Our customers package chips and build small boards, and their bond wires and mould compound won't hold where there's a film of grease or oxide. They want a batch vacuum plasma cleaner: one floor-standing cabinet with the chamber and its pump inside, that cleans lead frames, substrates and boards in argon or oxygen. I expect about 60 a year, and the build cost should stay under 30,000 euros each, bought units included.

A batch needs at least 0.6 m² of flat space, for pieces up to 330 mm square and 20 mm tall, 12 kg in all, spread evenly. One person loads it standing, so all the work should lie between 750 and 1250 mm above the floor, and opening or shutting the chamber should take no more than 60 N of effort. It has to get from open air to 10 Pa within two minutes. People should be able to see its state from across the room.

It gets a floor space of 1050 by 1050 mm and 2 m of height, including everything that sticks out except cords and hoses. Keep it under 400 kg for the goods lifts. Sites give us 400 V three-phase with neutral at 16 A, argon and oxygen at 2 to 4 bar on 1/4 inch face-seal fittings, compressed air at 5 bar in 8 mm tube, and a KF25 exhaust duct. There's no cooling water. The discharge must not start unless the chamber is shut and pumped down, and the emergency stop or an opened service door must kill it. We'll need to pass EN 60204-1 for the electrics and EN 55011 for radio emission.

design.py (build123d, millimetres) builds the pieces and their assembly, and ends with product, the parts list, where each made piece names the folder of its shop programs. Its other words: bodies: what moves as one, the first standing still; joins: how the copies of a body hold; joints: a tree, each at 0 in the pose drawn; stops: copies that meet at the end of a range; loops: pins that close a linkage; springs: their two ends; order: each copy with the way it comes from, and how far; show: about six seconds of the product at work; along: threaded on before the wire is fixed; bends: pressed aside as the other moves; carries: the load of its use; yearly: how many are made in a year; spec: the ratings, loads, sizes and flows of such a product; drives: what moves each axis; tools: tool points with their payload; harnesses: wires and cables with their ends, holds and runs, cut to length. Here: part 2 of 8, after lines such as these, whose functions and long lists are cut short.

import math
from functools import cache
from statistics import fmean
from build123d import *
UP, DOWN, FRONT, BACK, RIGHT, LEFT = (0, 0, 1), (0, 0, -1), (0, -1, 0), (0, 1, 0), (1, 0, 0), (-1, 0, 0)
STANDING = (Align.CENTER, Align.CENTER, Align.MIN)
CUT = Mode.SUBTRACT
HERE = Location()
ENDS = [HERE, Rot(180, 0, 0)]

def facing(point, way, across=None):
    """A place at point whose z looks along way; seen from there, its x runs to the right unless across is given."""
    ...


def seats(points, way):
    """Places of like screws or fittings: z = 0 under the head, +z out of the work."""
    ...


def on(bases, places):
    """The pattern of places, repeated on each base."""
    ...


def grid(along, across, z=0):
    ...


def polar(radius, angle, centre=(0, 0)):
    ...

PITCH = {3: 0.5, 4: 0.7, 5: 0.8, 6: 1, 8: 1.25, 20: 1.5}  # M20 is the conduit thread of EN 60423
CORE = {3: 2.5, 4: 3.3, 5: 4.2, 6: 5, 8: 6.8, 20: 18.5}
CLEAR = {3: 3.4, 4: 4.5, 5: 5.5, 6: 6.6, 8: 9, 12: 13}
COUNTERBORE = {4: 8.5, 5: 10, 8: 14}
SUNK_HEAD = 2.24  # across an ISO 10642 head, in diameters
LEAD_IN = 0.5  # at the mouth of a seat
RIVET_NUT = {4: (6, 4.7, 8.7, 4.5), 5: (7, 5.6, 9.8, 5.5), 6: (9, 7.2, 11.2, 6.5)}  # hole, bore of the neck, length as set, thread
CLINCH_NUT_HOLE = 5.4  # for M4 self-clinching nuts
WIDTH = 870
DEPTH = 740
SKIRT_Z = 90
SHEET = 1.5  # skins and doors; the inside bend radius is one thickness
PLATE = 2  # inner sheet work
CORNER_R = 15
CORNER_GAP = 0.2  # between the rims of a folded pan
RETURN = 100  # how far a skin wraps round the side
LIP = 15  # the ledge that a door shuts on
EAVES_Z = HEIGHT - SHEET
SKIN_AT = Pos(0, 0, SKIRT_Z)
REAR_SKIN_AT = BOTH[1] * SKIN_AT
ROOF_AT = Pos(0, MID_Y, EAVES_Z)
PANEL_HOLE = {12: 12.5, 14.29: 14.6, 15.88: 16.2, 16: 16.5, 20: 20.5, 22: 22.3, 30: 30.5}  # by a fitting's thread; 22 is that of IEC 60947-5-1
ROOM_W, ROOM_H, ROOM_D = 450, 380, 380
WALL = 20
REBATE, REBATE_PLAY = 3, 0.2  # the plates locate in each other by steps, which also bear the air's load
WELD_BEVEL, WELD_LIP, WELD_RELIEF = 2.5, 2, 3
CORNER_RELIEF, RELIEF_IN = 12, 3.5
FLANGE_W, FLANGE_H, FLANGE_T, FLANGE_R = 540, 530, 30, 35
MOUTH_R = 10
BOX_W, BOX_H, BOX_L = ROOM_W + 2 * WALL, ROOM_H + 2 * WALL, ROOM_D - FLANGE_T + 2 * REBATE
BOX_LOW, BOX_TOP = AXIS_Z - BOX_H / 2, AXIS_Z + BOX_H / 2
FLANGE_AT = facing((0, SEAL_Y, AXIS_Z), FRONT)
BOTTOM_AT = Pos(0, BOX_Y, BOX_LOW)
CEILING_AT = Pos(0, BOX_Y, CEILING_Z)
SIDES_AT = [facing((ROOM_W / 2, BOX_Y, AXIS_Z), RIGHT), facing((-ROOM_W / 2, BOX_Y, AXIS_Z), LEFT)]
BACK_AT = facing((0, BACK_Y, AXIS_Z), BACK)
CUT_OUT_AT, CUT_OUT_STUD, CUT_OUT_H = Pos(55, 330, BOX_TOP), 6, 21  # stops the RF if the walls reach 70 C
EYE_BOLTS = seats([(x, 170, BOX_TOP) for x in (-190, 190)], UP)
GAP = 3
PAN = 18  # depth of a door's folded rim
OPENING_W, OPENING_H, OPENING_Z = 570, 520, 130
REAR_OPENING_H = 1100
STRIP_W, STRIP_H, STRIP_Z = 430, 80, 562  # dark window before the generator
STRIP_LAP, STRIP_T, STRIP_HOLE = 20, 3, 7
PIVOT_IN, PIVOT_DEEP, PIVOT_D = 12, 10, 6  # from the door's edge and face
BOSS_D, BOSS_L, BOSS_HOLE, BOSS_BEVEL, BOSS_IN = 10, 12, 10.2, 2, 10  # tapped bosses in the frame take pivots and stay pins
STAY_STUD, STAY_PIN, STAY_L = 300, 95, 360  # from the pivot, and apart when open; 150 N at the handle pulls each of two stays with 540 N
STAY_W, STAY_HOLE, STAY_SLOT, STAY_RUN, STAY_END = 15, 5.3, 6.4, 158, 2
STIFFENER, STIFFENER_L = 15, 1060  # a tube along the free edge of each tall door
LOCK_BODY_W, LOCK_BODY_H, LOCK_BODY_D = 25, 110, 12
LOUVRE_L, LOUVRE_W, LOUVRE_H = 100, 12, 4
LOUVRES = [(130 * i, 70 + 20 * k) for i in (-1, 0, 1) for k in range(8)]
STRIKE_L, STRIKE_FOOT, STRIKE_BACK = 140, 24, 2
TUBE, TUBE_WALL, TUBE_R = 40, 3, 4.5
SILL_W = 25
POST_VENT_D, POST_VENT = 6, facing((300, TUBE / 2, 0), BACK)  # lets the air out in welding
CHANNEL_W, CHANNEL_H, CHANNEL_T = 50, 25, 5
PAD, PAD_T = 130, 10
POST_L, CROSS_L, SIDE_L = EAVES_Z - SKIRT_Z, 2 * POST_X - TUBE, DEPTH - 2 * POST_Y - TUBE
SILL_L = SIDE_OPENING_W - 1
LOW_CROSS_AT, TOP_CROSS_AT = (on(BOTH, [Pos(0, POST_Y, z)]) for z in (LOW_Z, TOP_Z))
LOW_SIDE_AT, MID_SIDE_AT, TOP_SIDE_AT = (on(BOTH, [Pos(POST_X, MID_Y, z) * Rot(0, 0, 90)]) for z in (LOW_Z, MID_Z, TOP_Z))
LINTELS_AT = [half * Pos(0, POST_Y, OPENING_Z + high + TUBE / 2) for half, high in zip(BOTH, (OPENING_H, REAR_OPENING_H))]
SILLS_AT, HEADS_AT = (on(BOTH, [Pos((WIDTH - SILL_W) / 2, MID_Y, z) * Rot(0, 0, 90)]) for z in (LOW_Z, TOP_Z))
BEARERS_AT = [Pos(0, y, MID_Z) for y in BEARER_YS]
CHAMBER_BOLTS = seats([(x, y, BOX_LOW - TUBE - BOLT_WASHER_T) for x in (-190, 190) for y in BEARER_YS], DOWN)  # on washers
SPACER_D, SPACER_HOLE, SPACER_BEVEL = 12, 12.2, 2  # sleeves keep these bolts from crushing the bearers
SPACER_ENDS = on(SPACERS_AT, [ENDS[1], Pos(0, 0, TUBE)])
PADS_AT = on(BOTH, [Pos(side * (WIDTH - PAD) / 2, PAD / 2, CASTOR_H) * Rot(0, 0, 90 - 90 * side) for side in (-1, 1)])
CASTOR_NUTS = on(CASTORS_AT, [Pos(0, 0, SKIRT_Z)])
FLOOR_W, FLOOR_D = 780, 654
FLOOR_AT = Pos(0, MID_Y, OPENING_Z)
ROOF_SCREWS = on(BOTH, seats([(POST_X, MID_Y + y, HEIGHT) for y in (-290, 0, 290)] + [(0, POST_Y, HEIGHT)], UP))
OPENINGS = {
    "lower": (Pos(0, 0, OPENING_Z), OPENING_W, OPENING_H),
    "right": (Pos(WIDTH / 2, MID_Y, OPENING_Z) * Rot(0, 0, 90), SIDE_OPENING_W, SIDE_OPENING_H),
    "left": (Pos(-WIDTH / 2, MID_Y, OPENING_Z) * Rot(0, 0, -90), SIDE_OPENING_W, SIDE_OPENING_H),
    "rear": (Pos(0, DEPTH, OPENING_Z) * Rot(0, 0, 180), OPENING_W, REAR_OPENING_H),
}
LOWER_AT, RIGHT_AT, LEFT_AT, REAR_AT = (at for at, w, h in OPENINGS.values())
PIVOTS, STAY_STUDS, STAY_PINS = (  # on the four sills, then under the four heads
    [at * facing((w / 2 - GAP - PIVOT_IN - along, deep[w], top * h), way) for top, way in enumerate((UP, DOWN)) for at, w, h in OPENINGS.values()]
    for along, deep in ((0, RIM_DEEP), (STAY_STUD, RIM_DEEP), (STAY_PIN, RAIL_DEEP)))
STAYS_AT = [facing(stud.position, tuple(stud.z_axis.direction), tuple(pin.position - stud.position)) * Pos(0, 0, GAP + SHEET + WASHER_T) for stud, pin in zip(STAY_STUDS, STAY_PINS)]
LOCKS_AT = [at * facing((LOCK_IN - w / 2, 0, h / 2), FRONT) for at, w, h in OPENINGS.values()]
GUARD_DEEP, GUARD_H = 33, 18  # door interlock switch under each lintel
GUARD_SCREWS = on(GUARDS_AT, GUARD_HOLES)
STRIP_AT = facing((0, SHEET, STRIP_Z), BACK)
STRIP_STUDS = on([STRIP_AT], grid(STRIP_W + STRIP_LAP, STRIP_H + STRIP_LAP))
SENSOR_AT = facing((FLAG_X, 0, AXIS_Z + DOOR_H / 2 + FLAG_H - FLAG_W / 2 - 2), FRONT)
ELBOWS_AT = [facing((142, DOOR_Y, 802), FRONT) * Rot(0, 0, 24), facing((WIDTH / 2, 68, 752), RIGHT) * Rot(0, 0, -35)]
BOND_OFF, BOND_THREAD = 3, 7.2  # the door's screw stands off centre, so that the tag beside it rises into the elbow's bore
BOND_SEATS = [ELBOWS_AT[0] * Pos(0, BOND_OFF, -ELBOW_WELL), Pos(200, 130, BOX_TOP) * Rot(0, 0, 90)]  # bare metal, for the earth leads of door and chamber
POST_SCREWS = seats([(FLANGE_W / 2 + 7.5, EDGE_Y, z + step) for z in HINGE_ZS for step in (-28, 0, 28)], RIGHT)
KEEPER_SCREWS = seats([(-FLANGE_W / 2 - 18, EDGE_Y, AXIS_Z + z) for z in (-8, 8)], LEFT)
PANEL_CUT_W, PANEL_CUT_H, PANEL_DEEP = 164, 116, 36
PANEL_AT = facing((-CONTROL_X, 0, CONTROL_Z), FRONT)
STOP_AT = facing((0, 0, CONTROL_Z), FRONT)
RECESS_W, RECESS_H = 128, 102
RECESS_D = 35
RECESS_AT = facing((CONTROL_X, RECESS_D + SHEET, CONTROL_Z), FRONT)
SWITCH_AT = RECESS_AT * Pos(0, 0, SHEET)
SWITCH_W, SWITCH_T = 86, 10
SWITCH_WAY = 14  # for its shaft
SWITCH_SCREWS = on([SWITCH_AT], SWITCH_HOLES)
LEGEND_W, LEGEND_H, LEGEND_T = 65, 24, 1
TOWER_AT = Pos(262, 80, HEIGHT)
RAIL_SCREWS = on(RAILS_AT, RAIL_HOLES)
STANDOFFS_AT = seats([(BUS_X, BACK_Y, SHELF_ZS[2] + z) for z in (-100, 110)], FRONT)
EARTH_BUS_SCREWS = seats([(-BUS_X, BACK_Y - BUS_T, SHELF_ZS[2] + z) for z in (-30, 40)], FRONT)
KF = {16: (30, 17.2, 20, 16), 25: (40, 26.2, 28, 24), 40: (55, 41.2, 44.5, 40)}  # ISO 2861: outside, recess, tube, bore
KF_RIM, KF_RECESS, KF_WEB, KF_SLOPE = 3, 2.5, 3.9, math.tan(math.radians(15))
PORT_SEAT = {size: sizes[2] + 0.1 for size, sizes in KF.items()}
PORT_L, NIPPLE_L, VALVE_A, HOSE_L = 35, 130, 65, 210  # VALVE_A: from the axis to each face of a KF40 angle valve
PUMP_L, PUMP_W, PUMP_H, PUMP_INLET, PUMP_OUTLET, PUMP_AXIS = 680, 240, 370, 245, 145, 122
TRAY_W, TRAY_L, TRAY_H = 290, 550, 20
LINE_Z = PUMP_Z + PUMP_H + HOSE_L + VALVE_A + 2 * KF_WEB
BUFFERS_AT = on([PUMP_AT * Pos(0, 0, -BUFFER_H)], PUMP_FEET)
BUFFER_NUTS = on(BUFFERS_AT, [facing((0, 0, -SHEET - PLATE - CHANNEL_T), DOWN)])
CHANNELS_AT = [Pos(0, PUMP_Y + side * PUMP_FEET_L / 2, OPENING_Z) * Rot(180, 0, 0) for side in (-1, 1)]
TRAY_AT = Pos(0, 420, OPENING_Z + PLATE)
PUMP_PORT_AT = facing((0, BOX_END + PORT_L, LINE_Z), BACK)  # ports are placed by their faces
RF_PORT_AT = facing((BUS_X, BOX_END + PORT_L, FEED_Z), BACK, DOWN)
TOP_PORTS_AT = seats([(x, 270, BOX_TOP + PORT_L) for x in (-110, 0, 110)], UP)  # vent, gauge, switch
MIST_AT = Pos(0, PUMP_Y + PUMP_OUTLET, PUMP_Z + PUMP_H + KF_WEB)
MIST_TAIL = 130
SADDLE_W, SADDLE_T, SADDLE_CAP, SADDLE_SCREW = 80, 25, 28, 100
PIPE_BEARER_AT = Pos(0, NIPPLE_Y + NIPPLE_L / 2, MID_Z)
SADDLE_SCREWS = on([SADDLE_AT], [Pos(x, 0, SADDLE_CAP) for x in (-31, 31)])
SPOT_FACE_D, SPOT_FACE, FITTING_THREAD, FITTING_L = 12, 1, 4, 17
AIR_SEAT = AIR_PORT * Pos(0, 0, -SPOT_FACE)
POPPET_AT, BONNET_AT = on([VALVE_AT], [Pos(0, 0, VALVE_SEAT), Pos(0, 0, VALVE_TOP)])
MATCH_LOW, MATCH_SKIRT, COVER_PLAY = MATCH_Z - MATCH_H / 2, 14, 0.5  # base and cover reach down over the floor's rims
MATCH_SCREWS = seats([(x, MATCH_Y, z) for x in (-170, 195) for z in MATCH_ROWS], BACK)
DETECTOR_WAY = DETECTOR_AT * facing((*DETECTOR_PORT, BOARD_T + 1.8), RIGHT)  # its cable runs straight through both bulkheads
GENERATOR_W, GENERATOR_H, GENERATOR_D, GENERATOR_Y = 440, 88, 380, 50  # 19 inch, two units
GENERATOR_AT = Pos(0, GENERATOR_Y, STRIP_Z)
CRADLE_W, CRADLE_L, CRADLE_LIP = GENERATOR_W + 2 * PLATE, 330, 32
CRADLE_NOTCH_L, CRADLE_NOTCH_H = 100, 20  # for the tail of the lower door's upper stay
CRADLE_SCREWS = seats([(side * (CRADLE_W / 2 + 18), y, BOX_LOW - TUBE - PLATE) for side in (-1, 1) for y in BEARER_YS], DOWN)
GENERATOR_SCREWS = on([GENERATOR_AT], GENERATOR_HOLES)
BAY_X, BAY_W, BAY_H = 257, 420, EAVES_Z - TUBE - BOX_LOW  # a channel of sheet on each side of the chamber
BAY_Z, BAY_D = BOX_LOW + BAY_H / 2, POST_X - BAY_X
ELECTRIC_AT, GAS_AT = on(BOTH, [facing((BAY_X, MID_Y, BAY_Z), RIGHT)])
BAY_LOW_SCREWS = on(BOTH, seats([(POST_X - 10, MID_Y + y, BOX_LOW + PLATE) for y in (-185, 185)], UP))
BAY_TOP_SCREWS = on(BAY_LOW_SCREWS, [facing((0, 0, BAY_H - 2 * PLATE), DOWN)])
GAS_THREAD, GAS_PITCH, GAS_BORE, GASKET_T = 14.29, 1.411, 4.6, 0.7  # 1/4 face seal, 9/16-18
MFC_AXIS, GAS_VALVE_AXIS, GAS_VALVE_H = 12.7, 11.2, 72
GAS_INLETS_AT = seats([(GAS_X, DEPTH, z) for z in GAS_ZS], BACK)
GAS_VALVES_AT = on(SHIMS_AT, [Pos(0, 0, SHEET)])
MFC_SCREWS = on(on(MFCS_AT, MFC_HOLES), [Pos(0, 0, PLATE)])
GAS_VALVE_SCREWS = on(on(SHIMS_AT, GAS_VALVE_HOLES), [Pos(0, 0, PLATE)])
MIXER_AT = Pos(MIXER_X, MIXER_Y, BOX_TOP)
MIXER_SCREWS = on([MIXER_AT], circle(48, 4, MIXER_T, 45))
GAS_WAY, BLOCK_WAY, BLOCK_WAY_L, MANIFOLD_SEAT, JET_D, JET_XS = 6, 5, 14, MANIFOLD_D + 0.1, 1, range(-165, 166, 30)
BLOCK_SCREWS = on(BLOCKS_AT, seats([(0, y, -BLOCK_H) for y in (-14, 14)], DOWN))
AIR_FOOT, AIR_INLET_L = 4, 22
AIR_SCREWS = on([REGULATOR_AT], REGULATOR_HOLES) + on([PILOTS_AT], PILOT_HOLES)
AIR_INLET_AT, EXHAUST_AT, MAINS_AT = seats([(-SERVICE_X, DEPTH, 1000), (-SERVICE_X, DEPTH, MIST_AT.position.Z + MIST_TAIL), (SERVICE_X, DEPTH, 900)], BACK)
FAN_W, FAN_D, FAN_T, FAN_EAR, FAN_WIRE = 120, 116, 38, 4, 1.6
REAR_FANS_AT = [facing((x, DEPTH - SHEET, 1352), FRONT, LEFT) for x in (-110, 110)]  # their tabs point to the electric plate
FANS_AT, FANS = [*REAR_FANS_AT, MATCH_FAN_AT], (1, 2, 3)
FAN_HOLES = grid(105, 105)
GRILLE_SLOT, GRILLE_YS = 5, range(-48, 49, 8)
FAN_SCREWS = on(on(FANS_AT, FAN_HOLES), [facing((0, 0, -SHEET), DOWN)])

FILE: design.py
FAN_NUTS = on(on(FANS_AT, FAN_HOLES), [Pos(0, 0, FAN_T + FAN_WIRE)])
EXHAUST_HOSE, EXHAUST_BORE, EXHAUST_BEND = 25, 19, 150
HOSE_CLIPS_AT = [MIST_AT * facing((-60, 0, MIST_TAIL), LEFT), EXHAUST_AT * Pos(0, 0, -32)]
AIR_ELBOWS_AT, AIR_ELBOW_MOUTH = on(GAS_VALVES_AT, [Pos(0, 0, GAS_VALVE_H)]), facing((18.5, 0, 12), RIGHT)
PILOT_XS, TUBE_SEAT = (-20, 0, 20), 15  # isolation valve, argon, oxygen; how far a tube goes into its fitting
REGULATOR_PORTS = [facing((38 * way[0], 0, 30), way) for way in (LEFT, RIGHT)]
PILOT_INLET, PILOT_OUTLETS = facing((-54, 0, 13), LEFT), [Pos(x, 6, 62) for x in PILOT_XS]
VALVE_AIR = BONNET_AT * AIR_SEAT * Pos(0, 0, FITTING_L)

# ---------------------------------------------------------------- sizes: sockets of the bought units
# Each stands in its unit's frame, with z out of its mouth and x along its pins. Round ones are M8 and M12 of IEC 61076-2.
GUARD_SOCKET, VENT_SOCKET = facing((0, -30, GUARD_H / 2), FRONT), facing((-23, 0, 72), LEFT)  # M8
SENSOR_SOCKET, TOWER_SOCKET = facing((0, 0, -40), DOWN, BACK), facing((0, 0, -26), DOWN)  # M12, A-coded
VACUUM_SOCKET, PILOT_SOCKET = Pos(0, 0, 87), facing((48, -8, 14), RIGHT)  # M12, A-coded
PUMP_SOCKET = facing((72, -115, PUMP_AXIS + 118), RIGHT)  # M12 power, S-coded, 630 V 12 A
D_SUB = {9: 16.9, 15: 25.2}  # width of the shell by its pins, IEC 60807-3
GAUGE_SOCKET, MFC_SOCKET = Pos(0, 0, 85), facing((45, 0, 102), RIGHT)  # D-sub 9
GENERATOR_CONTROL, GENERATOR_INLET = seats([(-150, GENERATOR_D + 6, 0), (198, GENERATOR_D + 2, 0)], BACK)  # D-sub 15, and C20 of IEC 60320
PANEL_SUPPLY, PANEL_DATA = seats([(x, 20, -PANEL_DEEP) for x in (15, 55)], DOWN)  # header of 5.08 pitch and RJ45
CONTROLLER_DATA = facing((-35, -50, 25.5), FRONT)  # RJ45
FAN_TABS, FAN_TAB_PITCH = facing((-FAN_W / 2, 35, FAN_T / 2), LEFT, UP), 8  # 2.8 x 0.5
CUT_OUT_TABS, CUT_OUT_PITCH = Pos(0, 0, 12), 10  # 6.3 x 0.8
STOP_WAYS = {f"{block}{way}": facing((x, y, -47), DOWN) for block, x in ((1, -5), (2, 5)) for way, y in ((1, 12), (2, -12))}
SWITCH_WAYS = [{f"{2 * k + first}": facing((18 * (k - 1), 31 * way[1], -40), way, RIGHT) for k in range(3)} for first, way in ((1, BACK), (2, FRONT))]  # line above, load below
MOTOR_OUTLET = facing((23, 0, -34), RIGHT)  # a stepper's four leads


# ---------------------------------------------------------------- sizes: field cables
def guard_cable(k, pins="3124"):
    """Both safety channels, out to the k-th contact block of the chain and back."""
    nets = (f"GUARD_B{k - 1}", f"GUARD_A{k - 1}", f"GUARD_A{k}", f"GUARD_B{k}")
    return 0.25, "grey cable", 4.8, [(net, pin, colour, 0.05) for net, pin, colour in zip(nets, pins, ("blue", "brown", "white", "black"))]


SCREENED, DRAIN = "screened grey cable", ("PE", None, "green-yellow", 0)  # a screen ends in its plug's hood or gland, and by its sleeved drain wire on an earthed terminal
FIELD = {  # mm2, kind, diameter and cores (net, pin at the unit, colour, amps); each core has a terminal of X2, in this order
    "stop button": guard_cable(1, ("21", "11", "12", "22")),
    **{f"{name} door switch": guard_cable(k) for k, name in enumerate(OPENINGS, 2)},
    "tower": (0.34, "grey cable", 5.2, [("RED", "1", "brown", 0.06), ("AMBER", "2", "white", 0.06), ("GREEN", "4", "black", 0.06), ("0V", "3", "blue", 0.17)]),
    "pilot valves": (0.34, "grey cable", 5.2, [("ISOLATION", "1", "brown", 0.13), ("ARGON", "2", "white", 0.13), ("OXYGEN", "4", "black", 0.13), ("0V", "3", "blue", 0.38)]),
    "vent valve": (0.34, "grey cable", 4.6, [("VENT", "4", "black", 0.33), ("0V", "3", "blue", 0.33)]),
    "panel supply": (0.5, "grey cable", 5.1, [("24V_F1", "1", "brown", 0.25), ("0V", "2", "blue", 0.25), ("PE", "3", "green-yellow", 0)]),
    "gauge": (0.25, SCREENED, 5.3, [("24V_F4", "3", "white", 0.04), ("0V", "4", "brown", 0.04), ("PRESSURE", "5", "green", 0.001), ("PRESSURE_COM", "8", "yellow", 0.001), DRAIN]),
    **{f"{gas} flow controller": (0.25, SCREENED, 5.7, [("24V_F4", "7", "white", 0.17), ("0V", "4", "brown", 0.17), (f"{net}_SET", "3", "green", 0.001),
                                                        (f"{net}_FLOW", "2", "yellow", 0.001), (f"{net}_COM", "8", "grey", 0.001), DRAIN]) for gas, net in (("argon", "AR"), ("oxygen", "O2"))},
    "door sensor": (0.34, "grey cable", 4.7, [("24V_F4", "1", "brown", 0.05), ("0V", "3", "blue", 0.02), ("DOOR_SHUT", "4", "black", 0.03)]),
    "vacuum switch": (0.34, "grey cable", 4.6, [("DOOR_SHUT", "1", "brown", 0.03), ("VACUUM", "4", "black", 0.03)]),
    "thermal cutout": (0.5, "red silicone cable", 5, [("VACUUM", "1", "brown", 0.02), ("INTERLOCK", "2", "blue", 0.02)]),
    "generator control": (0.25, SCREENED, 6.4, [("INTERLOCK", "1", "white", 0.01), ("RF_SET", "5", "green", 0.001), ("RF_FORWARD", "6", "yellow", 0.001), ("RF_REFLECTED", "7", "pink", 0.001),
                                                ("RF_COM", "8", "grey", 0.001), DRAIN, ("0V", "9", "brown", 0.02), ("RF_ON", "2", "blue", 0.01)]),
    "match board": (0.34, SCREENED, 5.7, [("RF_ON>START", "3", "green", 0.01), ("TUNED", "4", "yellow", 0.01), DRAIN, ("0V>GND", "2", "brown", 1), ("24V_F3>VIN", "1", "white", 1)]),
    **{f"fan {k}": (0.5, "grey cable", 5, [("24V_F3", "1", "brown", 0.25), ("0V", "2", "blue", 0.25)]) for k in FANS},
}
STRIP = [core[0].split(">")[0] for mm2, kind, d, cores in FIELD.values() for core in cores]  # the net on each terminal of X2
CORD_D, POWER_CABLE_D, DATA_D, DETECTOR_CABLE_D, COAX_D = 12, 8, 6, 4.4, 10
CONDUIT_D = 16.6  # over its ribs; the bore is 12

# ---------------------------------------------------------------- sizes: rails, ducts and what holds the wiring
DIN_L, DIN_W, DIN_H = 310, 35, 7.5  # EN 60715
DUCT_L, DUCT_W, DUCT_H, DUCT_FLOOR, DUCT_PITCH = DIN_L, 40, 60, 2, 20
DUCT_YS = (295, 145, -80, -265)  # field cables, control wires, control and mains wires at two depths, mains
DUCTS_AT = [ELECTRIC_AT * Pos(0, y) for y in DUCT_YS]
DUCT_ZS = [duct.position.Z for duct in DUCTS_AT]
DIN_RAILS_AT = [ELECTRIC_AT * Pos(0, (above + below) / 2, DIN_H) for above, below in zip(DUCT_YS, DUCT_YS[1:])]  # 24 V terminals, control and mains
DIN_HOLES = [Pos(x, 0, 1 - DIN_H) for x in (-125, 125)]
DIN_SCREWS = on(DIN_RAILS_AT, DIN_HOLES)
MAINS_X, FIELD_X, WIRING_X = (BAY_X + deep for deep in (20, 36, 46))  # mains wires, field cables and control wires lie apart in the ducts
BRIDGE_L, BRIDGE_W, BRIDGE_RIM, BRIDGE_Y, BRIDGE_HOLE = 2 * (BAY_X - PLATE), 56, 20, 190, 40  # carries the lines over the chamber
BRIDGE_Z = DUCT_ZS[0] - 25
TIE_HOLE, TIE_PITCH, TIE_SPAN, TIES = 6, 60, 30, 8  # for cable ties
BRIDGE_AT = facing((0, BRIDGE_Y, BRIDGE_Z), DOWN)
BRIDGE_SCREWS = [facing((-way[0] * (BRIDGE_L / 2 - SHEET), BRIDGE_Y + y, BRIDGE_Z - 12), way) for way in (LEFT, RIGHT) for y in (-15, 15)]
RISER_L, FRONT_RUN, REAR_RUN = 540, BRIDGE_Y, DEPTH - BRIDGE_Y  # an upright duct joins the rows at each end: mains in front, control behind
RISERS_AT = [facing((BAY_X, y, BAY_Z + rise), RIGHT, UP) for y, rise in ((FRONT_RUN, -23), (REAR_RUN, 50))]
SWITCH_GATE, FAN_GATE = 1305, 1290  # where the main switch's wires and the rear fans' cables leave the risers
RISER_GATES = [[z - riser.position.Z for z in gates] for riser, gates in zip(RISERS_AT, ([SWITCH_GATE, *DUCT_ZS[2:]], [FAN_GATE, *DUCT_ZS[:3]]))]
FOOT_Z, HEAD_Z = BOX_LOW + PLATE, BOX_LOW + BAY_H - PLATE  # the inner faces of the plates' flanges
PLATE_GROMMETS = [facing((way[0] * BAY_X, BRIDGE_Y, DUCT_ZS[0]), way) for way in (RIGHT, LEFT)]
BAY_GLANDS_AT = seats([(BAY_X + deep, 560, BOX_LOW) for deep in (62, 28)], DOWN)  # the cables of pump and generator go down through the plate's foot
DUCT_HOLES = {long: [Pos(side * (long / 2 - DUCT_PITCH), 0, DUCT_FLOOR) for side in (-1, 1)] for long in (DUCT_L, RISER_L)}
DUCT_SCREWS = on(DUCTS_AT, DUCT_HOLES[DUCT_L]) + on(RISERS_AT, DUCT_HOLES[RISER_L])
CLIP_W, CLIP_T, CLIP_LEGS, CLIP_Z = 12, 2.5, 2, 640  # rubber-lined P-clips
CLIP_HOLES = {d: Pos(d / 2 + 10, 0, CLIP_LEGS) for d in (POWER_CABLE_D, CORD_D)}
CLIP_BORES = {d: facing((0, 0, d / 2 + CLIP_T), FRONT) for d in CLIP_HOLES}
CLIPS_AT = [facing((CRADLE_W / 2, y, CLIP_Z), RIGHT, UP) for y in (295, 365)]  # the pump's cable, on the generator cradle
CORD_CLIP_AT = facing((BAY_X, REAR_RUN, DUCT_ZS[3] + 11), RIGHT, DOWN)  # the supply cord, a second time behind its gland
CLIP_SCREWS = on(CLIPS_AT, [CLIP_HOLES[POWER_CABLE_D]]) + [CORD_CLIP_AT * CLIP_HOLES[CORD_D]]
MOUNT_H, MOUNT_HOLE, MOUNT_BARB, INNER_RUN, BOND_RUN = 9, 6.5, 0.5, 410, 345  # push-in mounts for cable ties; x runs along the bundle
MOUNTS_AT = {
    "Electric plate-1": {"tower": facing((310, 175, HEAD_Z), DOWN, BACK),
                         **{f"foot {k}": facing((BOND_RUN, y, FOOT_Z), UP, BACK) for k, y in enumerate((190, 355, 520), 1)}},
    "Gas plate-1": {"flow controllers": facing((-357, 275, HEAD_Z), DOWN, BACK),
                    **{f"left top {k}": facing((-BAY_X, y, DUCT_ZS[0] + 10), LEFT, BACK) for k, y in enumerate((300, 540), 1)},
                    **{f"left front {k}": facing((-BAY_X, FRONT_RUN - 10, z), LEFT, UP) for k, z in enumerate((1240, 1050, 850), 1)},
                    **{f"valve air {k}": facing((-BAY_X, y, VALVE_AIR.position.Z), LEFT, BACK) for k, y in enumerate((400, 545), 1)},
                    "gas valve air": facing((-BAY_X, 290, 1160), LEFT, UP), "valve air drop": facing((-BAY_X, 320, 905), LEFT, UP),
                    "inner top": facing((PLATE - BAY_X, 300, BRIDGE_Z + 8), RIGHT, BACK),
                    **{f"inner {k}": facing((PLATE - BAY_X, INNER_RUN, z), RIGHT, UP) for k, z in enumerate(range(1270, 780, -120), 1)}},
    "Match floor-1": {f"match floor {k}": Pos(x, DETECTOR_WAY.position.Y, MATCH_LOW + SHEET) for k, x in enumerate((85, -60), 1)},
}
MOUNTS = [(name, host, place) for host, places in MOUNTS_AT.items() for name, place in places.items()]
MOUNT_SEATS = [place for name, host, place in MOUNTS]
FLANGE_MOUNTS = {k: place for k, place in enumerate(MOUNT_SEATS, 1) if abs(place.position.X) > BAY_X + PLATE}  # pushed in once the plates have passed the frame's rails
LINTEL_MOUNTS = [Pos(x, 0, TUBE / 2) for x in (-35, -255)]  # on the rear lintel, for the fans' cables; both lintels are drilled alike
FRAME_MOUNTS_AT = on(LINTELS_AT[1:], LINTEL_MOUNTS)
EARTH_BAR_AT, EARTH_BAR_W, EARTH_BAR_H = ELECTRIC_AT * Pos(50, -310), 10, 30  # its feet lift its ways to the duct's slots
EARTH_WAYS = [Pos(x, 0, EARTH_BAR_H - EARTH_BAR_W / 2) for x in range(-40, 41, 10)]
EARTH_BAR_HOLES = [Pos(x, 0, EARTH_BAR_H) for x in (-55, 55)]
EARTH_BAR_SCREWS = on([EARTH_BAR_AT], EARTH_BAR_HOLES)
RIVET_NUTS = {size: on(screws, [Pos(0, 0, -grip)]) for size, screws, grip in (  # in the frame's tubes
    (4, GUARD_SCREWS, GUARD_H), (5, BAY_LOW_SCREWS + BAY_TOP_SCREWS + CRADLE_SCREWS, PLATE), (6, SADDLE_SCREWS, LINE_Z + SADDLE_CAP - BOX_LOW))}
RIVET_NUTS[5] += on(ROOF_SCREWS, [Pos(0, 0, -SHEET)])
ELECTRIC_NUTS, GAS_NUTS, CRADLE_NUTS = ([screw * facing((0, 0, -grip - PLATE), DOWN) for screws, grip in carried for screw in screws] for carried in (  # clinched in behind the plates
    [(DIN_SCREWS, 1), (DUCT_SCREWS, DUCT_FLOOR), (EARTH_BAR_SCREWS, EARTH_BAR_H), (BRIDGE_SCREWS[:2], SHEET), (CLIP_SCREWS[2:], CLIP_LEGS)],
    [(AIR_SCREWS, AIR_FOOT), (BRIDGE_SCREWS[2:], SHEET)], [(CLIP_SCREWS[:2], CLIP_LEGS)]))
FRAME_SEATS = [(BOSS_HOLE, BOSS_BEVEL, PIVOTS + STAY_PINS), (SPACER_HOLE, SPACER_BEVEL, SPACER_ENDS),  # hole, bevel for a weld or a head, places
               *[(RIVET_NUT[size][0], LEAD_IN, places) for size, places in RIVET_NUTS.items()], (MOUNT_HOLE, LEAD_IN, on(LINTELS_AT, LINTEL_MOUNTS))]

# ---------------------------------------------------------------- sizes: devices on the rails
DEVICES = {  # width, height, depth, height of the front, depth of the shoulders
    "End stop": (9, 45, 30, 25, 20), "Main breaker": (53.4, 85, 68, 45, 44), "Motor breaker": (45, 90, 75, 45, 50),
    "Contactor": (45, 58, 73, 35, 51), "Generator breaker": (17.8, 85, 68, 45, 44), "Control breaker": (17.8, 85, 68, 45, 44),
    "Power supply": (40, 125, 113, 110, 100), "Safety relay": (22.5, 100, 112, 60, 85), "Controller": (110, 100, 70, 50, 48),
    "Analogue module": (45, 100, 70, 50, 48), "Fuse terminal": (6.2, 60, 42, 44, 32),
    **dict.fromkeys(("Terminal", "Neutral terminal", "Earth terminal"), (5.2, 48, 42, 33, 32)),
    **dict.fromkeys(("Signal terminal", "Screen terminal"), (3.5, 45, 32, 25, 28)),
}
TERMINALS = [kind for kind in DEVICES if kind.lower().endswith("terminal")]
ENTRIES = {  # rows of wire entries: upper (1) or lower side, height over the rail, pitch, marks from left to right (a dot is a gap)
    "End stop": [],
    "Main breaker": [(1, 18, 17.8, "1 3 5"), (-1, 18, 17.8, "2 4 6")],
    "Motor breaker": [(1, 18, 14, "1 3 5"), (-1, 18, 14, "2 4 6")],
    "Contactor": [(1, 18, 14, "1 3 5"), (-1, 18, 14, "2 4 6"), (1, 62, 9, "A1 21 22 A2")],
    **dict.fromkeys(("Generator breaker", "Control breaker"), [(1, 18, 17.8, "1"), (-1, 18, 17.8, "2")]),
    "Power supply": [(1, 90, 6.4, "V- V+"), (-1, 90, 7.6, "PE N L")],
    "Safety relay": [(1, 75, 7, "S11 S21 A1"), (1, 100, 7, "S12 S22 Y32"), (-1, 75, 7, "13 14 A2"), (-1, 100, 7, "23 24 S34")],
    "Controller": [(1, 40, 5, "L+ M . 1M I0 I1 I2 I3 I4 I5 I6 I7 I8 I9 I10 I11 I12 I13"), (-1, 40, 5, ". . . . . . 1L Q0 Q1 Q2 Q3 Q4 2L Q5 Q6 Q7 Q8 Q9")],
    "Analogue module": [(1, 40, 5, "I0 C0 I1 C1 I2 C2 I3 C3"), (1, 60, 5, "L+ M . . . . Q0 Q1")],
    **{kind: [(1, 20, DEVICES[kind][0], "a"), (-1, 20, DEVICES[kind][0], "b")] for kind in TERMINALS},
}
ROWS = [[("", "End stop"), *row, ("", "End stop")] for row in (  # tag and kind, from front to rear
    [*[("X2", "Screen terminal" if net == "PE" else "Signal terminal") for net in STRIP], *[("F", "Fuse terminal")] * 4],
    [("K0", "Safety relay"), ("PLC", "Controller"), ("AM1", "Analogue module"), ("AM2", "Analogue module"), ("G1", "Power supply")],
    [("X1", "Earth terminal"), *[("X1", "Neutral terminal")] * 2, *[("X1", "Terminal")] * 3, ("", "End stop"),
     ("Q1", "Main breaker"), ("Q2", "Motor breaker"), ("K1", "Contactor"), ("Q3", "Generator breaker"), ("K2", "Contactor"), ("Q4", "Control breaker")])]
DEVICES_AT, TAGGED = {kind: [] for kind in DEVICES}, {}
for rail_at, row in zip(DIN_RAILS_AT, ROWS):
    widths = [DEVICES[kind][0] for tag, kind in row]
    for index, (tag, kind) in enumerate(row):
        DEVICES_AT[kind].append(rail_at * Pos(sum(widths[:index]) + (widths[index] - sum(widths)) / 2, 0))
        TAGGED.setdefault(tag, []).append((kind, len(DEVICES_AT[kind]), DEVICES_AT[kind][-1]))
END_STOP_THREAD, END_STOP_SCREW = 10, 20  # its tip bears on the rail's floor and draws the hooks up under the rail's lips
END_STOP_SCREWS = on(DEVICES_AT["End stop"], [Pos(0, 0, END_STOP_SCREW + 1 - DIN_H)])
SHAFT_Y, SHAFT_T, BLADE_W, BLADE_T, BLADE_L = 4, 0.96, 2, 1, 10  # each terminal has two shafts that grip the blades of plug-in jumpers


def ways_of(net):
    """The numbers of the terminals of X2 that carry a net."""
    return [k for k, other in enumerate(STRIP, 1) if other == net]


JUMPERS = {  # strip, the terminals that it joins, upper (1) or lower shaft
    "Pair jumper": [("X2", ways_of(net), -1) for net in (*(f"GUARD_B{k}" for k in (1, 2, 3, 4)), "DOOR_SHUT", "VACUUM", "INTERLOCK", "RF_ON")],
    "Skip jumper": [("X2", ways_of(f"GUARD_A{k}"), 1) for k in (1, 2, 3, 4)],
    "Return jumper": [("X2", ways_of("0V"), 1)],
    "Long supply jumper": [("X2", ways_of("24V_F4"), -1)],
    "Short supply jumper": [("X2", ways_of("24V_F3"), -1)],
    "Feed jumper": [("F", [1, 2, 3, 4], 1)],
    "Neutral jumper": [("X1", [2, 3], 1)],
}
JUMPERS_AT = {name: [at * Pos(0, shaft * SHAFT_Y, DEVICES[kind][2]) for tag, ways, shaft in joined for kind, k, at in [TAGGED[tag][ways[0] - 1]]] for name, joined in JUMPERS.items()}


def entries(kind):
    """Mark, place and pitch of a rail device's wire entries; those above its shoulders lie in the sides of its front."""
    wide, high, deep, nose, shoulder = DEVICES[kind]
    for side, z, pitch, marks in ENTRIES[kind]:
        marks = marks.split()
        for k, mark in enumerate(marks):
            if mark != ".":
                yield mark, facing((pitch * (k - (len(marks) - 1) / 2), side * (high if z < shoulder else nose) / 2, z), (0, side, 0), RIGHT), pitch


# ---------------------------------------------------------------- features
def block(x0, x1, y0, y1, z0, z1, mode=Mode.ADD):
    with Locations((x0, y0, z0)):
        Box(x1 - x0, y1 - y0, z1 - z0, align=Align.MIN, mode=mode)


def boss(d, z0, z1, places=(HERE,), mode=Mode.ADD):
    with Locations(*on(places, [Pos(0, 0, z0)])):
        Cylinder(d / 2, z1 - z0, align=STANDING, mode=mode)


def drill(d, places, deep, at=HERE, start=0):
    """Holes under the places, from start to deep below them, in a piece that stands at at."""
    boss(d, -deep, -start, on([at.inverse()], places), CUT)


def tap(d, places, deep, at=HERE, run_on=3):
    """Blind threads; the core hole runs on by so many pitches."""
    drill(d, places, deep, at)
    drill(CORE[d], places, deep + run_on * PITCH[d], at)


def counterbore(d, places, deep, at=HERE):
    drill(CLEAR[d], places, deep, at)
    drill(COUNTERBORE[d], places, 0, at, -20)


def lead_in(d, places, at=HERE, size=LEAD_IN):
    with Locations(*on([at.inverse()], places)):
        Cone(d / 2, d / 2 + size, size, align=(Align.CENTER, Align.CENTER, Align.MAX), mode=CUT)


def countersink(d, places, deep, at=HERE):
    """For ISO 10642 heads."""
    drill(CLEAR[d], places, deep, at)
    lead_in(d, places, at, (SUNK_HEAD - 1) * d / 2)


def outline(points, plane=Plane.XY):
    """A closed sketch through corners (u, v) or (u, v, radius)."""
    with BuildSketch(plane) as sketch:
        Polygon(*[point[:2] for point in points], align=None)
        for u, v, radius in (point for point in points if len(point) == 3):
            fillet(sketch.vertices().sort_by_distance((u, v, 0))[0], radius)
    return sketch.sketch


def prism(points, start, end, plane=Plane.XY, mode=Mode.ADD):
    extrude(outline(points, plane.offset(start)), end - start, dir=plane.z_dir, mode=mode)


def rounded(w, h, r, z=0, x=0):
    with BuildSketch(Plane.XY.offset(z)) as sketch:
        with Locations((x, 0)):
            RectangleRounded(w, h, r)
    return sketch.sketch


def slab(w, h, r, z0, z1, place=HERE, mode=Mode.ADD):
    extrude(place * rounded(w, h, r, z0), z1 - z0, mode=mode)


def hexagon(flats, z0, z1, mode=Mode.ADD):
    prism([polar(flats / math.sqrt(3), 60 * k) for k in range(6)], z0, z1, mode=mode)


def turned(points, place=HERE, mode=Mode.ADD):
    """A profile of (radius, z) revolved about the z of place."""
    revolve(place * outline(points, Plane.XZ), Axis.Z.located(place), mode=mode)


def folded(points, t):
    """The section of bent sheet: points run along one face, the metal lies to their left; a third number is the inside radius."""
    ways = [(Vector(b[:2]) - Vector(a[:2])).normalized() for a, b in zip(points, points[1:])]
    near, far = [], []
    for point, a, b in zip(points, ways[:1] + ways, ways + ways[-1:]):
        turn, inside = a.cross(b).Z, point[2] if len(point) == 3 else t
        other = Vector(point[:2]) + Vector(-a.Y - b.Y, a.X + b.X) * (t / (1 + a.dot(b)))
        bent = abs(turn) > 1e-6
        near.append((*point[:2], inside + t * (turn > 0)) if bent else point[:2])
        far.append((other.X, other.Y, inside + t * (turn < 0)) if bent else (other.X, other.Y))
    return near + far[::-1]

def pan(w, h, deep, t, place=HERE):
    """A sheet on z = 0 with four rims folded up; they meet corner to corner above a relief."""
    for wide, long, plane in ((w, h, Plane.XZ), (h, w, Plane.YZ)):
        plane, x, end = Plane(place * plane.location), wide / 2, long / 2 - t - CORNER_GAP
        prism(folded([(-x, deep), (-x, 0), (x, 0), (x, deep)], t), 2 * t - long / 2, long / 2 - 2 * t, plane)
        for u in (-x, x - t):
            prism([(u, 2 * t), (u + t, 2 * t), (u + t, deep), (u, deep)], -end, end, plane)


def tube(length, w=TUBE):
    """Hollow section along x, about its middle."""
    along = facing((0, 0, 0), RIGHT)
    slab(w, TUBE, TUBE_R, -length / 2, length / 2, along)
    slab(w - 2 * TUBE_WALL, TUBE - 2 * TUBE_WALL, TUBE_R - TUBE_WALL, -length / 2, length / 2, along, CUT)


def ring_seat(bore, cord, gap=0):
    """Inner diameter, width and depth of a face groove for vacuum: the O-ring lies on its inner wall and is squeezed by 23%."""
    return bore, round(1.35 * cord, 1), round(0.77 * cord - gap, 1)


def weld_relief(size):
    """Inner diameter, width and depth of the groove round a port, which leaves a lip as thin as its tube."""
    return KF[size][2] + 2 * WELD_LIP, WELD_RELIEF, WELD_RELIEF


def face_groove(inner, wide, deep, place):
    turned([(inner / 2, 0), (inner / 2 + wide, 0), (inner / 2 + wide, -deep), (inner / 2, -deep)], place, CUT)


def kf_flange(size, long, place=HERE, bore=None):
    """ISO 2861 flange with its face on z = 0 and its tube up to long."""
    outside, recess, neck, clear = (d / 2 for d in KF[size])
    clear = bore / 2 if bore else clear
    turned([(clear, KF_RECESS), (recess, KF_RECESS), (recess, 0), (outside, 0), (outside, KF_RIM),
            (neck, KF_RIM + KF_SLOPE * (outside - neck)), (neck, long), (clear, long)], place)


def face_seal_end(long, place):
    """1/4 face seal, male: the bead's top on z = 0, the nose, then the thread up to long."""
    turned([(GAS_BORE / 2, 0.4), (3.3, 0.4), (3.75, 0), (4.1, 0), (4.55, 0.4), (6.1, 0.4), (6.1, 4.8), (GAS_THREAD / 2, 4.8),
            (GAS_THREAD / 2, long), (GAS_BORE / 2, long)], place)


def round_socket(d, place):
    """M8 or M12 panel connector of IEC 61076-2 with four pins; thread and key are left off"""
    boss(d, -d, 0, [place])
    drill(d - 2.5, [place], d - 2)
    boss(1, 2 - d, -1, on([place], PolarLocations(d / 4 - 0.5, 4, 45)))


def d_sub(pins, place):
    """D-sub of IEC 60807-3 on its flange, with two jack posts; the shell is drawn square"""
    slab(D_SUB[pins] + 14, 12.5, 1, -6, -5, place)
    slab(D_SUB[pins] + 1, 9.4, 2.5, -6, 0, place)
    slab(D_SUB[pins], 8.4, 2, -5, 0, place, CUT)
    boss(4.8, -6, 0, on([place], [Pos(side * (D_SUB[pins] / 2 + 4), 0) for side in (-1, 1)]))


def rj45(place):
    """Jack of IEC 60603-7."""
    slab(11.9, 6.9, 0.3, -13, 0, place, CUT)
    slab(6.2, 6, 0.3, -13, 0, place * Pos(0, -3.5), CUT)


# ---------------------------------------------------------------- frame
def make_post():
    with BuildPart() as post:
        tube(POST_L)
        drill(POST_VENT_D, [POST_VENT], TUBE_WALL)
    return post.part


def frame_rail(length, at, w=TUBE):
    """A frame tube with the seats for the rivet nuts and bosses of all that is screwed to it."""
    with BuildPart() as rail:
        tube(length, w)
        for d, bevel, places in FRAME_SEATS:
            drill(d, places, 2 * TUBE_WALL, at)
            lead_in(d, places, at, bevel)
    return rail.part


def make_bottom_cross_rail():
    return frame_rail(CROSS_L, LOW_CROSS_AT[0])


def make_top_cross_rail():
    return frame_rail(CROSS_L, TOP_CROSS_AT[0])


def make_lintel():
    return frame_rail(CROSS_L, LINTELS_AT[0])


def make_bottom_side_rail():
    return frame_rail(SIDE_L, LOW_SIDE_AT[0])


def make_middle_side_rail():
    return frame_rail(SIDE_L, MID_SIDE_AT[0])


def make_top_side_rail():
    return frame_rail(SIDE_L, TOP_SIDE_AT[0])


def make_chamber_bearer():
    return frame_rail(CROSS_L, BEARERS_AT[0])


def make_bearer_sleeve():
    return washer(CLEAR[8], SPACER_D, TUBE)


def make_pipe_bearer():
    return frame_rail(CROSS_L, PIPE_BEARER_AT)


def make_door_sill():
    return frame_rail(SILL_L, SILLS_AT[0], SILL_W)


def make_door_head():
    return frame_rail(SILL_L, HEADS_AT[0], SILL_W)


def make_pivot_boss():  # tapped M5
    return washer(5, BOSS_D, BOSS_L)


def make_pump_bearer():
    with BuildPart() as bearer:
        block(-CROSS_L / 2, CROSS_L / 2, -CHANNEL_W / 2, CHANNEL_W / 2, 0, CHANNEL_H)
        block(-CROSS_L / 2, CROSS_L / 2, CHANNEL_T - CHANNEL_W / 2, CHANNEL_W / 2 - CHANNEL_T, CHANNEL_T, CHANNEL_H, CUT)
        drill(CLEAR[8], BUFFER_NUTS, CHANNEL_T, CHANNELS_AT[0])
    return bearer.part


def make_castor_pad():
    with BuildPart() as pad:
        slab(PAD, PAD, CORNER_R, 0, PAD_T)
        drill(CLEAR[12], CASTOR_NUTS, PAD_T, PADS_AT[0])
    return pad.part


# ---------------------------------------------------------------- sheet work
def skin(opening_h):
    """A face of the cabinet with round corners; both returns end in a jamb, the right one with a ledge for the side door."""
    x, jamb, high = WIDTH / 2, WIDTH / 2 - PAN, EAVES_Z - SKIRT_Z
    corner = CORNER_R - SHEET
    prism(folded([(-jamb, RETURN), (-x, RETURN), (-x, 0, corner), (x, 0, corner), (x, RETURN), (jamb, RETURN), (jamb, RETURN + LIP)], SHEET), 0, high)
    for z in (0, high - TUBE - GAP):  # the ledge clears the sills
        block(jamb - SHEET, jamb + 2 * SHEET, RETURN - SHEET, RETURN + LIP, z, z + TUBE + GAP, CUT)
    block(-OPENING_W / 2, OPENING_W / 2, 0, SHEET, OPENING_Z - SKIRT_Z, OPENING_Z - SKIRT_Z + opening_h, CUT)


def make_front_skin():
    own = SKIN_AT.inverse()
    with BuildPart() as front:
        skin(OPENING_H)
        slab(FLANGE_W + 2 * SHEET, FLANGE_H + 2 * SHEET, FLANGE_R + SHEET, -FLANGE_T, 0, own * FLANGE_AT, CUT)
        slab(PANEL_CUT_W, PANEL_CUT_H, 1, -SHEET, 0, own * PANEL_AT, CUT)
        slab(RECESS_W, RECESS_H, 1, 0, RECESS_D, own * SWITCH_AT, CUT)
        drill(PANEL_HOLE[22], [STOP_AT], SHEET, SKIN_AT)
        drill(PANEL_HOLE[12], [SENSOR_AT], SHEET, SKIN_AT)
        drill(PANEL_HOLE[20], ELBOWS_AT[1:], SHEET, SKIN_AT)
    return front.part


def make_rear_skin():
    with BuildPart() as rear:
        skin(REAR_OPENING_H)
        with BuildSketch(*[Plane(REAR_SKIN_AT.inverse() * fan) for fan in REAR_FANS_AT]):  # finger guards
            for y in GRILLE_YS:
                with Locations((0, y)):
                    SlotOverall(2 * round(math.sqrt((FAN_D / 2 - 2) ** 2 - y * y)), GRILLE_SLOT)
        extrude(amount=-SHEET, mode=CUT)
        drill(CLEAR[4], FAN_SCREWS, SHEET, REAR_SKIN_AT)
        drill(PANEL_HOLE[GAS_THREAD], GAS_INLETS_AT, SHEET, REAR_SKIN_AT)
        drill(PANEL_HOLE[16], [AIR_INLET_AT], SHEET, REAR_SKIN_AT)
        drill(PANEL_HOLE[30], [EXHAUST_AT], SHEET, REAR_SKIN_AT)
        drill(PANEL_HOLE[20], [MAINS_AT], SHEET, REAR_SKIN_AT)
    return rear.part


def make_roof():
    with BuildPart() as roof:
        slab(WIDTH, DEPTH, CORNER_R, 0, SHEET)
        drill(CLEAR[5], ROOF_SCREWS, SHEET, ROOF_AT)
        drill(PANEL_HOLE[20], [TOWER_AT], SHEET, ROOF_AT)
    return roof.part


def make_floor():
    with BuildPart() as floor:
        slab(FLOOR_W, FLOOR_D, 5, 0, PLATE)
        drill(CLEAR[8], BUFFERS_AT, 5, FLOOR_AT)
    return floor.part


def make_drip_tray():  # its corners are welded shut and the buffers bedded in sealant; drawn as folded
    with BuildPart() as tray:
        pan(TRAY_W, TRAY_L, TRAY_H, SHEET)
        drill(CLEAR[8], BUFFERS_AT, SHEET, TRAY_AT)
    return tray.part


def make_switch_recess():
    with BuildPart() as recess:
        pan(RECESS_W + 2 * SHEET, RECESS_H + 2 * SHEET, RECESS_D, SHEET)
        drill(SWITCH_WAY, [SWITCH_AT], SHEET, RECESS_AT)
        drill(CLEAR[4], SWITCH_SCREWS, SWITCH_T, RECESS_AT)
    return recess.part


def make_door_strike():
    with BuildPart() as strike:
        prism(folded([(-STRIKE_FOOT, SHEET), (-STRIKE_BACK, SHEET), (-STRIKE_BACK, PAN), (LIP, PAN)], SHEET), -STRIKE_L / 2, STRIKE_L / 2)
    return strike.part


def door_pan(name):
    """A flush door with the holes for its pivots and stays, and the cut-out for its lock."""
    at, w, h = OPENINGS[name]
    k = list(OPENINGS).index(name)
    pan(w - 2 * GAP, h - 2 * GAP, PAN, SHEET, facing((0, 0, h / 2), BACK))
    drill(PIVOT_D + 0.2, PIVOTS[k::4], 0, at, -GAP - SHEET)
    drill(5, STAY_STUDS[k::4], 0, at, -GAP - SHEET)
    slab(LOCK_BODY_W + 0.5, LOCK_BODY_H + 0.5, 1, -SHEET, 0, at.inverse() * LOCKS_AT[k], CUT)


def louvres():
    """Hoods that open downward."""
    for y, mode in ((0, Mode.ADD), (SHEET, CUT)):
        with Locations(*[Pos(x, y, z) * Rot(0, 0, 180) for x, z in LOUVRES]):
            Wedge(LOUVRE_L, LOUVRE_H, LOUVRE_W, LOUVRE_H, 0, LOUVRE_L - LOUVRE_H, 0, align=(Align.CENTER, Align.MIN, Align.CENTER), mode=mode)


def make_lower_door():
    with BuildPart() as door:
        door_pan("lower")
        slab(STRIP_W, STRIP_H, 1, -SHEET, 0, LOWER_AT.inverse() * STRIP_AT, CUT)
    return door.part


def make_side_door():
    with BuildPart() as door:
        door_pan("right")
        louvres()
    return door.part


def make_rear_door():
    with BuildPart() as door:
        door_pan("rear")
        louvres()
    return door.part


def make_door_stiffener():
    with BuildPart() as stiffener:
        slab(STIFFENER, STIFFENER, 2 * SHEET, -STIFFENER_L / 2, STIFFENER_L / 2)
        slab(STIFFENER - 2 * SHEET, STIFFENER - 2 * SHEET, SHEET, -STIFFENER_L / 2, STIFFENER_L / 2, mode=CUT)
    return stiffener.part


def make_door_stay():  # the end of its slot stops the door short of the jamb
    with BuildPart() as stay:
        with BuildSketch():
            with Locations(((STAY_L + STAY_END) / 2, 0)):
                SlotCenterToCenter(STAY_L + STAY_END, STAY_W)
            with Locations((STAY_L - (STAY_SLOT - PIVOT_D + STAY_RUN) / 2, 0)):
                SlotCenterToCenter(STAY_RUN, STAY_SLOT, mode=CUT)
            Circle(STAY_HOLE / 2, mode=CUT)
        extrude(amount=PLATE)
    return stay.part


def make_dark_window():
    with BuildPart() as pane:
        slab(STRIP_W + 2 * STRIP_LAP, STRIP_H + 2 * STRIP_LAP, 4, 0, STRIP_T)
        drill(STRIP_HOLE, STRIP_STUDS, 0, STRIP_AT, -STRIP_T)
    return pane.part


def make_legend_plate():
    with BuildPart() as legend:
        slab(LEGEND_W, LEGEND_H, 1, 0, LEGEND_T)
    return legend.part


def make_generator_cradle():
    x, low, top = CRADLE_W / 2, -GENERATOR_H / 2 - PLATE, BOX_LOW - TUBE - PLATE - STRIP_Z
    with BuildPart() as cradle:
        prism(folded([(-x - CRADLE_LIP, top), (-x, top), (-x, low), (x, low), (x, top), (x + CRADLE_LIP, top)], PLATE), -CRADLE_L, 0, Plane.XZ)
        drill(CLEAR[5], CRADLE_SCREWS + GENERATOR_SCREWS, PLATE, GENERATOR_AT)
        drill(CLINCH_NUT_HOLE, CRADLE_NUTS, PLATE, GENERATOR_AT)
        slab(2 * CRADLE_NOTCH_L, CRADLE_NOTCH_H, 5, -PLATE, 0, facing((x, 0, STAYS_AT[4].position.Z - STRIP_Z), RIGHT), CUT)
    return cradle.part


def bay_plate(at, nuts):
    """A channel of sheet between the middle and top side rails; what it carries stands on z = 0."""
    y = BAY_H / 2
    prism(folded([(-y, BAY_D), (-y, -PLATE), (y, -PLATE), (y, BAY_D)], PLATE), -BAY_W / 2, BAY_W / 2, Plane.YZ)
    drill(CLEAR[5], BAY_LOW_SCREWS + BAY_TOP_SCREWS, PLATE, at)
    drill(CLINCH_NUT_HOLE, nuts, PLATE, at)
    drill(BRIDGE_HOLE, PLATE_GROMMETS, PLATE, at)
    drill(PANEL_HOLE[20], BAY_GLANDS_AT, PLATE, at)
    drill(MOUNT_HOLE, MOUNT_SEATS, PLATE, at)


def make_gas_plate():
    with BuildPart() as plate:
        bay_plate(GAS_AT, GAS_NUTS)
        drill(CLEAR[4], MFC_SCREWS, PLATE, GAS_AT)
        drill(CLEAR[5], GAS_VALVE_SCREWS, PLATE, GAS_AT)
    return plate.part


def make_electric_plate():
    with BuildPart() as plate:
        bay_plate(ELECTRIC_AT, ELECTRIC_NUTS)
    return plate.part


def make_cable_bridge():
    with BuildPart() as bridge:
        pan(BRIDGE_L, BRIDGE_W, BRIDGE_RIM, SHEET)
        drill(CLEAR[4], BRIDGE_SCREWS, SHEET, BRIDGE_AT)
        with GridLocations(TIE_PITCH, TIE_SPAN, TIES, 2):
            Hole(TIE_HOLE / 2, 2 * SHEET)
    return bridge.part


# ---------------------------------------------------------------- chamber
def make_chamber_flange():
    wide, high = BOX_W + REBATE_PLAY, BOX_H + REBATE_PLAY
    with BuildPart() as flange:
        slab(FLANGE_W, FLANGE_H, FLANGE_R, -FLANGE_T, 0)
        slab(ROOM_W, ROOM_H, MOUTH_R, -FLANGE_T, 0, mode=CUT)
        block(-wide / 2, wide / 2, -high / 2, high / 2, -FLANGE_T, REBATE - FLANGE_T, CUT)  # takes the four plates
        boss(CORNER_RELIEF, -FLANGE_T, REBATE - FLANGE_T, grid(BOX_W - 2 * RELIEF_IN, BOX_H - 2 * RELIEF_IN), CUT)
        tap(8, POST_SCREWS, 27.5, FLANGE_AT)
        tap(6, KEEPER_SCREWS, 32, FLANGE_AT)
    return flange.part


def chamber_deck(place):
    """Bottom or ceiling with its outer face on z = 0: a step for each side wall, and a bevel for the seam to the flange."""
    with BuildPart(mode=Mode.PRIVATE) as deck:
        Box(BOX_W, BOX_L, WALL - REBATE, align=STANDING)
        Box(ROOM_W, BOX_L, WALL, align=STANDING)
        chamfer(deck.edges().group_by(Axis.Z)[-1].sort_by(Axis.Y)[0], WELD_BEVEL)
    return place * deck.part


def make_chamber_bottom():
    with BuildPart() as plate:
        add(chamber_deck(HERE))
        tap(8, CHAMBER_BOLTS, 57, BOTTOM_AT, run_on=1.6)
    return plate.part


def port_hole(size, places, at):
    drill(PORT_SEAT[size], places, PORT_L + WALL, at)
    lead_in(PORT_SEAT[size], on(places, [Pos(0, 0, -PORT_L)]), at)
    for place in on([at.inverse()], places):
        face_groove(*weld_relief(size), place * facing((0, 0, -PORT_L - WALL), DOWN))


def make_chamber_ceiling():
    with BuildPart() as plate:
        add(chamber_deck(Pos(0, 0, WALL) * Rot(0, 180, 0)))
        port_hole(16, TOP_PORTS_AT, CEILING_AT)
        drill(GAS_WAY, [MIXER_AT], WALL, CEILING_AT)
        tap(5, MIXER_SCREWS, 22, CEILING_AT)
        tap(5, BLOCK_SCREWS, 27, CEILING_AT)
        tap(8, EYE_BOLTS, 15, CEILING_AT, run_on=1.6)
        tap(4, [BOND_SEATS[1], CUT_OUT_AT], BOND_THREAD, CEILING_AT)
    return plate.part


def make_chamber_right_wall():
    with BuildPart() as plate:
        Box(BOX_L, ROOM_H + 2 * REBATE, WALL, align=STANDING)
        chamfer(plate.edges().group_by(Axis.Z)[0].sort_by(Axis.X)[0], WELD_BEVEL)
        tap(5, RAIL_SCREWS, 22, SIDES_AT[0])
    return plate.part


def make_chamber_left_wall():
    with BuildPart() as plate:
        add(make_chamber_right_wall())
        mirror(about=Plane.YZ, mode=Mode.REPLACE)
    return plate.part


def make_chamber_back():
    with BuildPart() as plate:
        block(-BOX_W / 2, BOX_W / 2, -BOX_H / 2, BOX_H / 2, REBATE, WALL)
        Box(ROOM_W - REBATE_PLAY, ROOM_H - REBATE_PLAY, WALL, align=STANDING)  # enters the box
        port_hole(40, [PUMP_PORT_AT], BACK_AT)
        port_hole(25, [RF_PORT_AT], BACK_AT)
        tap(5, STANDOFFS_AT, 10, BACK_AT)
        tap(5, EARTH_BUS_SCREWS, 22, BACK_AT)
        tap(6, MATCH_SCREWS, 18, BACK_AT)
    return plate.part


def port(size):
    """A weld stub with its ISO 2861 face on z = 0 and a collar that stops on the chamber's wall."""
    neck = KF[size][2] / 2
    with BuildPart() as stub:
        kf_flange(size, PORT_L + WALL, ENDS[1])
        turned([(neck, -PORT_L), (neck + 2, -PORT_L), (neck + 2, 2 - PORT_L), (neck, 6 - PORT_L)])
    return stub.part


def make_pump_port():  # KF40
    return port(40)


def make_rf_port():  # KF25
    return port(25)


def make_gauge_port():  # KF16
    return port(16)
